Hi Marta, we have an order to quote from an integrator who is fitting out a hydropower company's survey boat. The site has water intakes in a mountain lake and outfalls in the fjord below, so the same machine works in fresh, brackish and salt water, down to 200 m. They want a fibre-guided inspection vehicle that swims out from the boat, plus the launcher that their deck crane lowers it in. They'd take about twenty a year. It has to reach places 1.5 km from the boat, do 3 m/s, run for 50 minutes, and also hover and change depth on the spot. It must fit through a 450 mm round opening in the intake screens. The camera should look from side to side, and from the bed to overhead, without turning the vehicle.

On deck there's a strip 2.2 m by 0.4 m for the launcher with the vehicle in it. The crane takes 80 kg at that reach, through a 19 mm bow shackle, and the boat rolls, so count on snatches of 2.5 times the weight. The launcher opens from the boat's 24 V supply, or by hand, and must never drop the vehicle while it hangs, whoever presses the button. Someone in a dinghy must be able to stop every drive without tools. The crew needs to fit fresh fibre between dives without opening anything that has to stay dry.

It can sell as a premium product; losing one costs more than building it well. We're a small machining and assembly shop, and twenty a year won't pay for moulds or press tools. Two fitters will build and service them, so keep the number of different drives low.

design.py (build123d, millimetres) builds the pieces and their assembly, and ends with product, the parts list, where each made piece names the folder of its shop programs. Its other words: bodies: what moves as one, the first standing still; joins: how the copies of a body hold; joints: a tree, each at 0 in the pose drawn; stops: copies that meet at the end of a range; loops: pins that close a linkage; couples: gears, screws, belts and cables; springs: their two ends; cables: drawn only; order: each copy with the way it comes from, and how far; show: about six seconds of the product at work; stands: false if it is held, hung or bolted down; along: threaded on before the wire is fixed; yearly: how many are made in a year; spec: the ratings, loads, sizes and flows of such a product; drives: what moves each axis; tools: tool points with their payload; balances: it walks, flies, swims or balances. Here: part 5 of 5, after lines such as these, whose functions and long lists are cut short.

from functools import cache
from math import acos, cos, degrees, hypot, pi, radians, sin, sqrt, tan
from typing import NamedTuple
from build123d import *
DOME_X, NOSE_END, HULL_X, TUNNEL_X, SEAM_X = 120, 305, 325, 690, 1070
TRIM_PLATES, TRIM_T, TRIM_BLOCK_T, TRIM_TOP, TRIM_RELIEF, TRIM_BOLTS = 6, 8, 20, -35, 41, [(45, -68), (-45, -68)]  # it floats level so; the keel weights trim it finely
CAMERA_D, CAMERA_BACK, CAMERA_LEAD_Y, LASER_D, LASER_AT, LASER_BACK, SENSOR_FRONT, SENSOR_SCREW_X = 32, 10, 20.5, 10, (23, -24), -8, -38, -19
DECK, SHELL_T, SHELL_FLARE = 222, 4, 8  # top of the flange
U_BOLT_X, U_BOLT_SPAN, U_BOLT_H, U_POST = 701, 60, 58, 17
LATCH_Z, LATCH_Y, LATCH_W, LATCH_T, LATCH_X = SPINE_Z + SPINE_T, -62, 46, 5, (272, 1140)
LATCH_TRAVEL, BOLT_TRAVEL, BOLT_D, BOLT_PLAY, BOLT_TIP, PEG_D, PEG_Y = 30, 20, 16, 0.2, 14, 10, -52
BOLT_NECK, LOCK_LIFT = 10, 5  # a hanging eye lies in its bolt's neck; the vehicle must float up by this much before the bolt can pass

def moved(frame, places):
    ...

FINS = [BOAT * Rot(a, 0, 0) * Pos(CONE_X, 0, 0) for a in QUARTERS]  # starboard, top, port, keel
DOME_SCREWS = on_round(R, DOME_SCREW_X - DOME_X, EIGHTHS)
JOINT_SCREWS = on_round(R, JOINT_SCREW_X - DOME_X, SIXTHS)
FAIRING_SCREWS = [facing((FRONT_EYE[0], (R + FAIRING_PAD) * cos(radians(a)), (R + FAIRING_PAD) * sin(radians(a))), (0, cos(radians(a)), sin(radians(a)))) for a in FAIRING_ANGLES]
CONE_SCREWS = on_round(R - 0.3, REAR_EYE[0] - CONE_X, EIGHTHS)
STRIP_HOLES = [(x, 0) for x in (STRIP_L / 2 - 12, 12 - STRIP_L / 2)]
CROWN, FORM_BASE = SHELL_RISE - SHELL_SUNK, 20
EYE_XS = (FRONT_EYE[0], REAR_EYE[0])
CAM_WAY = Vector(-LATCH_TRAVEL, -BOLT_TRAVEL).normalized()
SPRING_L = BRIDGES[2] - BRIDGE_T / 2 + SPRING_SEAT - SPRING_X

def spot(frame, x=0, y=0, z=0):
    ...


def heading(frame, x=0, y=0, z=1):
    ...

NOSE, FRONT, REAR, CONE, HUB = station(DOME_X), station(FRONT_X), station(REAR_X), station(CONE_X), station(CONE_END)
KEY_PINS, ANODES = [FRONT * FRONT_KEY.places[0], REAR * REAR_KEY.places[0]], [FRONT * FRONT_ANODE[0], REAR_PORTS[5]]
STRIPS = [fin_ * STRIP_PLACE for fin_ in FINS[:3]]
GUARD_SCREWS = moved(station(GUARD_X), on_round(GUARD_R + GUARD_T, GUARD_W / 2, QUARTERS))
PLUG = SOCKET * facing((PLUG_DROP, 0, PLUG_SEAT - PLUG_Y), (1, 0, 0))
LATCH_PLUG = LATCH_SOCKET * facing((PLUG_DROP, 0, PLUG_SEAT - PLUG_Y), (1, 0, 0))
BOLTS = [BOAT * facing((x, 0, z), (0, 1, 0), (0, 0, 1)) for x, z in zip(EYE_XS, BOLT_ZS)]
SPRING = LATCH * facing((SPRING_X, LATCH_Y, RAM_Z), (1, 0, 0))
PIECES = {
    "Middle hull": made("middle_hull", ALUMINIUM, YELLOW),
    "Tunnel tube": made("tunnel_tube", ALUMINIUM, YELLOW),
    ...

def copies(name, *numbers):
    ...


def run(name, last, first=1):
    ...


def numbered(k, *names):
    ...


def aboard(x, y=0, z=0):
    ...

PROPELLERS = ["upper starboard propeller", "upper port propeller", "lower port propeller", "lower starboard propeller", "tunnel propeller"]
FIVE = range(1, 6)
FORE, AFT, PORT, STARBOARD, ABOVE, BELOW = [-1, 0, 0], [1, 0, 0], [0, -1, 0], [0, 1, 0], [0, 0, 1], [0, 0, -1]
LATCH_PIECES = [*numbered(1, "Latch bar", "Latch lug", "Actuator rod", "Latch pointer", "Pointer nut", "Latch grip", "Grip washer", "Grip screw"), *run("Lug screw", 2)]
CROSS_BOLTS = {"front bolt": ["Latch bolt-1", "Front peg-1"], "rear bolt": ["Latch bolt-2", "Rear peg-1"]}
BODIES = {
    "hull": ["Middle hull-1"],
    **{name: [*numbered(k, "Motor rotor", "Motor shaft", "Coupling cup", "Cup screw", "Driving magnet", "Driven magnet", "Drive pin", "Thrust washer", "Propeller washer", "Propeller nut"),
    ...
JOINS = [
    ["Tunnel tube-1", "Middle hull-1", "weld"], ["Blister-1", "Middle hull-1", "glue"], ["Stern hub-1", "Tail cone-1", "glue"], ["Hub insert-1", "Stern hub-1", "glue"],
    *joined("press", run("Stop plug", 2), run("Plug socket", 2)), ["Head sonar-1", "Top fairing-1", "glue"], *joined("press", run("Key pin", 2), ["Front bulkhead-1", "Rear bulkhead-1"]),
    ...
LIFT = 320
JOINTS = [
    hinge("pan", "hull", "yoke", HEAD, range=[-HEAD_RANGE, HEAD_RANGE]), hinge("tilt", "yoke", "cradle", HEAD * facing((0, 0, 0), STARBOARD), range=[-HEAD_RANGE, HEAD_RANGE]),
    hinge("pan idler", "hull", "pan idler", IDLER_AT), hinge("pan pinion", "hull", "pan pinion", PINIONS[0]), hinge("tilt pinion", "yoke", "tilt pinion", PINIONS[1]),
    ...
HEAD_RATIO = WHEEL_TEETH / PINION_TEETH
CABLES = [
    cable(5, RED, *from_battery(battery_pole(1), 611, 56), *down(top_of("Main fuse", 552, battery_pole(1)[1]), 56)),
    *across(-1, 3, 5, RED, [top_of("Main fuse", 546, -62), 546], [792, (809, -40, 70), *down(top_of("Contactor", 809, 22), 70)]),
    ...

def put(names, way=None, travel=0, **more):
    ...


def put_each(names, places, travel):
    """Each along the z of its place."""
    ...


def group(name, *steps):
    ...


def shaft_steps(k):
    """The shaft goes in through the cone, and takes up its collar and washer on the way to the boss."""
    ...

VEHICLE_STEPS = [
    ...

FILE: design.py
    group("fore body", put("Front bulkhead-1"), *put_each(["Key pin-1"], KEY_PINS, 10), put(run("Hull O-ring", 2), FORE, 25), put(run("Hull O-ring", 4, 3), AFT, 25), put("Trim block-1", AFT, 80),
          *[put(copy, FORE, 15) for copy in run("Trim plate", TRIM_PLATES)], put(run("Trim bolt", 2), FORE, 100), put("Leak sensor-1", FORE, 10), put("Leak sensor-2", AFT, 10),
          put("@front tray", AFT, 90), put(run("Front tray screw", 2), FORE, 80), put("@head", FORE, 70), put(run("Bracket screw", 2), AFT, 90)),
    group("nose", put("Nose housing-1"), put(run("Dome O-ring", 2), FORE, 20), put(["Scanning sonar-1", "Strobe-1"], ABOVE, 20), put(run("Stem nut", 2), BELOW, 12)),
    group("fairing", put("Top fairing-1"), put("Head sonar-1", FORE, 40)),
    group("outlet", put("Outlet tube-1"), put("Outlet sleeve-1", AFT, 20)),
    group("tail", put("Tail cone-1"), put("Plug socket-1", PORT, 30), put("Stem nut-4", STARBOARD, 12), put("Stern hub-1", AFT, 20), put(["Hub insert-1", *run("Shaft bush", 14, 11)], AFT, 40),
          put(run("Shaft bush", 18, 15), FORE, 12),
          *[put(name, heading(place, 0, 1, 0), 30) for name, place in zip([*run("Fin", 3), "Keel fin-1"], FINS)], put("Guard ring-1", AFT, 35), *put_each(run("Fin strip", 3), STRIPS, 10),
          *put_each(run("Fin screw", 10), [strip for strip in STRIPS for _ in STRIP_HOLES] + GUARD_SCREWS, 18),
          put(copies("Keel weight", 1, 3), heading(FINS[3]), 10), put(copies("Keel weight", 2, 4), heading(FINS[3], z=-1), 10),
          put(run("Keel screw", 4), heading(FINS[3]), 22), put(run("Keel nut", 4), heading(FINS[3], z=-1), 10), *[step for k in FIVE[:4] for step in shaft_steps(k)]),
    # The tail comes off whole on its eight screws, for a new fibre pack or a vacuum test; the hull stays shut.
    group("vehicle", put("Middle hull-1"), put("Tunnel tube-1", ABOVE, 250), put("Penetrator-6", FORE, 15), put("@tunnel drive", BELOW, 230), put("Tunnel grille-1", ABOVE, 30),
          put(run("Grille screw", 4), ABOVE, 30), put(run("Grille screw", 8, 5), BELOW, 30),
          put("Transponder-1", ABOVE, 20), put("Stem nut-3", path=[[0, 0, -12], [240, 0, 0]]), put("Blister-1", ABOVE, 40),
          put("Top camera-1", ABOVE, 20), put("Stem nut-5", path=[[0, 0, -12], [-80, 0, 0]]),
          put("@stern", AFT, 840), put("@fore body", FORE, 340), put(run("Tie rod nut", 4), FORE, 35), put("@nose", FORE, 300),
          *put_each(run("Nose screw", 6), moved(NOSE, JOINT_SCREWS), 18), put("Dome-1", FORE, 130), put("Dome keeper-1", PORT, 130), put("Dome keeper-2", STARBOARD, 130),
          *put_each(run("Dome screw", 8), moved(NOSE, DOME_SCREWS), 15), put("Eye post-1", ABOVE, 20), *put_each(["Anode-1"], ANODES, 12), put("@fairing", ABOVE, 140),
          *put_each(run("Fairing screw", 2), FAIRING_SCREWS, 40), put("Eye collar-1", ABOVE, 15), put(run("Lifting eye", 2), ABOVE, 25),
          put("@tail", AFT, 260), *put_each(run("Cone screw", 8), moved(CONE, CONE_SCREWS), 18), put("@outlet", AFT, 45), put("Stop plug-1", heading(PLUG), 12)),
]
LATCH_OPEN = {**{copy: [LATCH_TRAVEL, 0, 0] for copy in LATCH_PIECES}, **{copy: [0, -BOLT_TRAVEL, 0] for pair in CROSS_BOLTS.values() for copy in pair}}

LAUNCHER_STEPS = [
    group("bar", put("Latch bar-1"), put("Latch lug-1", ABOVE, 10), put(run("Lug screw", 2), ABOVE, 50), put("Pointer nut-1", ABOVE, 10), put("Latch pointer-1", ABOVE, 15),
          put("Latch grip-1", BELOW, 10), put("Grip washer-1", BELOW, 10), put("Grip screw-1", BELOW, 60)),
    group("ram", put("Latch bridge-2"), put(["Latch actuator-1", "Actuator rod-1"], FORE, 50)),
    group("shell", put("Launcher shell-1"), put("Stern hoop-1", ABOVE, 170), put(run("Clamp strip", 2), ABOVE, 10), put(run("Hoop screw", 6), ABOVE, 25), put(run("Hoop nut", 6), BELOW, 20),
          put(run("U-bolt washer", 2), ABOVE, 10), put(run("U-bolt nut", 2), ABOVE, 10), put("U-bolt-1", ABOVE, 35), put(run("U-bolt washer", 4, 3), BELOW, 20), put(run("U-bolt post", 2), BELOW, 20),
          put("Plug socket-2", ABOVE, 30), put("Stem nut-6", BELOW, 25), put("Stop plug-2", heading(LATCH_PLUG), 12)),
    group("spine", put("Latch spine-1"), put(["Front fork-1", "Rear fork-1", *run("Guide pin", 2)], BELOW, 20), put(run("Fork screw", 6), ABOVE, 25), put(run("Latch bolt", 2), PORT, 120),
          put("@bar", ABOVE, 60), put(["Front peg-1", "Rear peg-1"], ABOVE, 95), put("@ram", path=[[-14, 0, 0], [0, 0, 50]]), put("Latch spring-1", path=[[4, 0, 0], [0, 0, 50]]),
          put(copies("Latch bridge", 1, 4), ABOVE, 30), put("Latch bridge-3", path=[[4, 0, 0], [0, 0, 50]]), put(run("Bridge screw", 8), ABOVE, 60)),
    group("frame", put("Port rail-1"), put(run("Cross member", 6), STARBOARD, 20), put(run("Rail screw", 6), PORT, 45), put("Starboard rail-1", STARBOARD, 20), put(run("Rail screw", 12, 7), STARBOARD, 45),
          put(copies("Rail plug", 1, 3), FORE, 15), put(copies("Rail plug", 2, 4), AFT, 15), put(["Short tape wrap-1", "Long tape wrap-1"], in_place="wound"),
          put("Line clamp-1", BELOW, 20), put("Line nut-1", STARBOARD, 15), put("Line screw-1", PORT, 30), put("Clamp bolt-1", BELOW, 55), put("Clamp nut-1", ABOVE, 15),
          put(run("Saddle", 2), BELOW, 20), put(run("Saddle screw", 4), ABOVE, 50), put(run("Saddle pad", 2), BELOW, 20),
          put(run("Block hanger", 2), BELOW, 10), put("Stern block-1", BELOW, 10), put(run("Block screw", 2), ABOVE, 110), put("@spine", ABOVE, 100), put(run("Spine screw", 6), ABOVE, 25)),
    put("@frame"), put(run("Rail spacer", 12), ABOVE, 15), put("@shell", ABOVE, 100), put(run("Post screw", 2), BELOW, 25),
    put([*run("Shell bolt", 8), *run("Front bridle bolt", 2), *run("Rear bridle bolt", 2)], BELOW, 75), put(run("Shell washer", 8), ABOVE, 10),
    put([*run("Dome nut", 8), *run("Bridle eye", 4)], ABOVE, 15),
    put("Bridle-1", in_place="tied"), put("Shackle-1", along="Bridle-1"), put("Recovery line-1", in_place="wound"), put("Hank tape wrap-1", in_place="wound"),
    put("@vehicle", BELOW, LIFT, aside=LATCH_OPEN),
]

product = {
    "name": "Fibre-guided underwater inspection vehicle with its crane launcher",
    "yearly": 20,
    "pieces": PIECES,
    "bodies": BODIES,
    "joins": JOINS,
    "joints": JOINTS,
    "stops": [{"joint": "release", "at": -LOCK_LIFT, "between": ["Saddle pad-1", "Middle hull-1"]},
              *[{"joint": name, "at": at, "between": [peg, "Latch spine-1"]} for name, (_, peg) in CROSS_BOLTS.items() for at in (0, BOLT_TRAVEL)]],
    "loops": [{"between": ["latch", name], "type": "slot", "at": aboard(x, PEG_Y, LATCH_Z + LATCH_T / 2), "axis": ABOVE, "along": list(CAM_WAY)} for name, x in zip(CROSS_BOLTS, EYE_XS)],
    "couples": [{"follows": "pan idler", "drive": "pan", "ratio": -1, "between": ["Pan idler-1", "Head wheel-1"]},
                {"follows": "pan pinion", "drive": "pan idler", "ratio": -HEAD_RATIO, "between": ["Head pinion-1", "Pan idler-1"]},
                {"follows": "tilt pinion", "drive": "tilt", "ratio": -HEAD_RATIO, "between": ["Head pinion-2", "Head wheel-2"]}],
    "springs": [{"copy": "Latch spring-1", "from": ["latch", spot(SPRING)], "to": ["launcher", spot(SPRING, z=SPRING_L)]}],
    "drives": [*[{"joint": name, "by": numbered(k, "Motor stator", "Motor rotor"), "rated": 0.45, "peak": 0.9, "speed": 6 * (4000 if k < 5 else 3000)} for k, name in zip(FIVE, PROPELLERS)],
               *[{"joint": name, "by": numbered(k, "Head gearmotor", "Gearmotor shaft"), "rated": 1.5, "peak": 2.4, "speed": 50} for k, name in ((1, "pan"), (2, "tilt"))],
               {"joint": "latch", "by": ["Latch actuator-1", "Actuator rod-1"], "rated": 300, "peak": 300, "speed": 20}],
    "tools": [{"on": "Camera-1", "at": aboard(DOME_X + SENSOR_FRONT), "payload_kg": 0}],
    "balances": True,  # the vehicle swims: its 50.9 kg displace 49.9 litres, whose centre lies 12 over its centre of mass, and it is 3 N light in sea water
    "stands": False,  # out of the water it hangs from the crane
    "cables": CABLES,
    "order": [*VEHICLE_STEPS, *LAUNCHER_STEPS, put(["Lead fitting-1", "Fibre connector-1", "Line plug-1"], AFT, 50)],
    "show": [{"move": {"release": -LOCK_LIFT}, "seconds": 0.4}, {"move": {"latch": LATCH_TRAVEL}, "seconds": 0.8}, {"move": {"release": LIFT}, "seconds": 1.3},
             *[{"move": {"pan": pan, "tilt": tilt, **{name: (-1) ** k * 720 * (n + 1) for k, name in enumerate(PROPELLERS)}}, "seconds": 1.3, "steady": True}
               for n, (pan, tilt) in enumerate([(60, -45), (-60, 45), (0, 0)])]],
    "spec": {"grams": 48000 + 20000, "depth_m": 200, "volts": 38.4, "watts": 690, "run_hours": 0.83, "ip": 68,
             "loads": [*[{"on": bolt, "newtons": 625, "way": BELOW, "at": spot(place)} for (bolt, _), place in zip(CROSS_BOLTS.values(), BOLTS)],  # the vehicle, snatched at 2.5 g, as an even share; the front bolt carries 800 of it and the rear one 450
                       {"on": "U-bolt-1", "newtons": 1750, "way": ABOVE, "at": aboard(U_BOLT_X, 0, DECK + CROWN + U_BOLT_H)}]},  # and all of it, by the recovery line
}
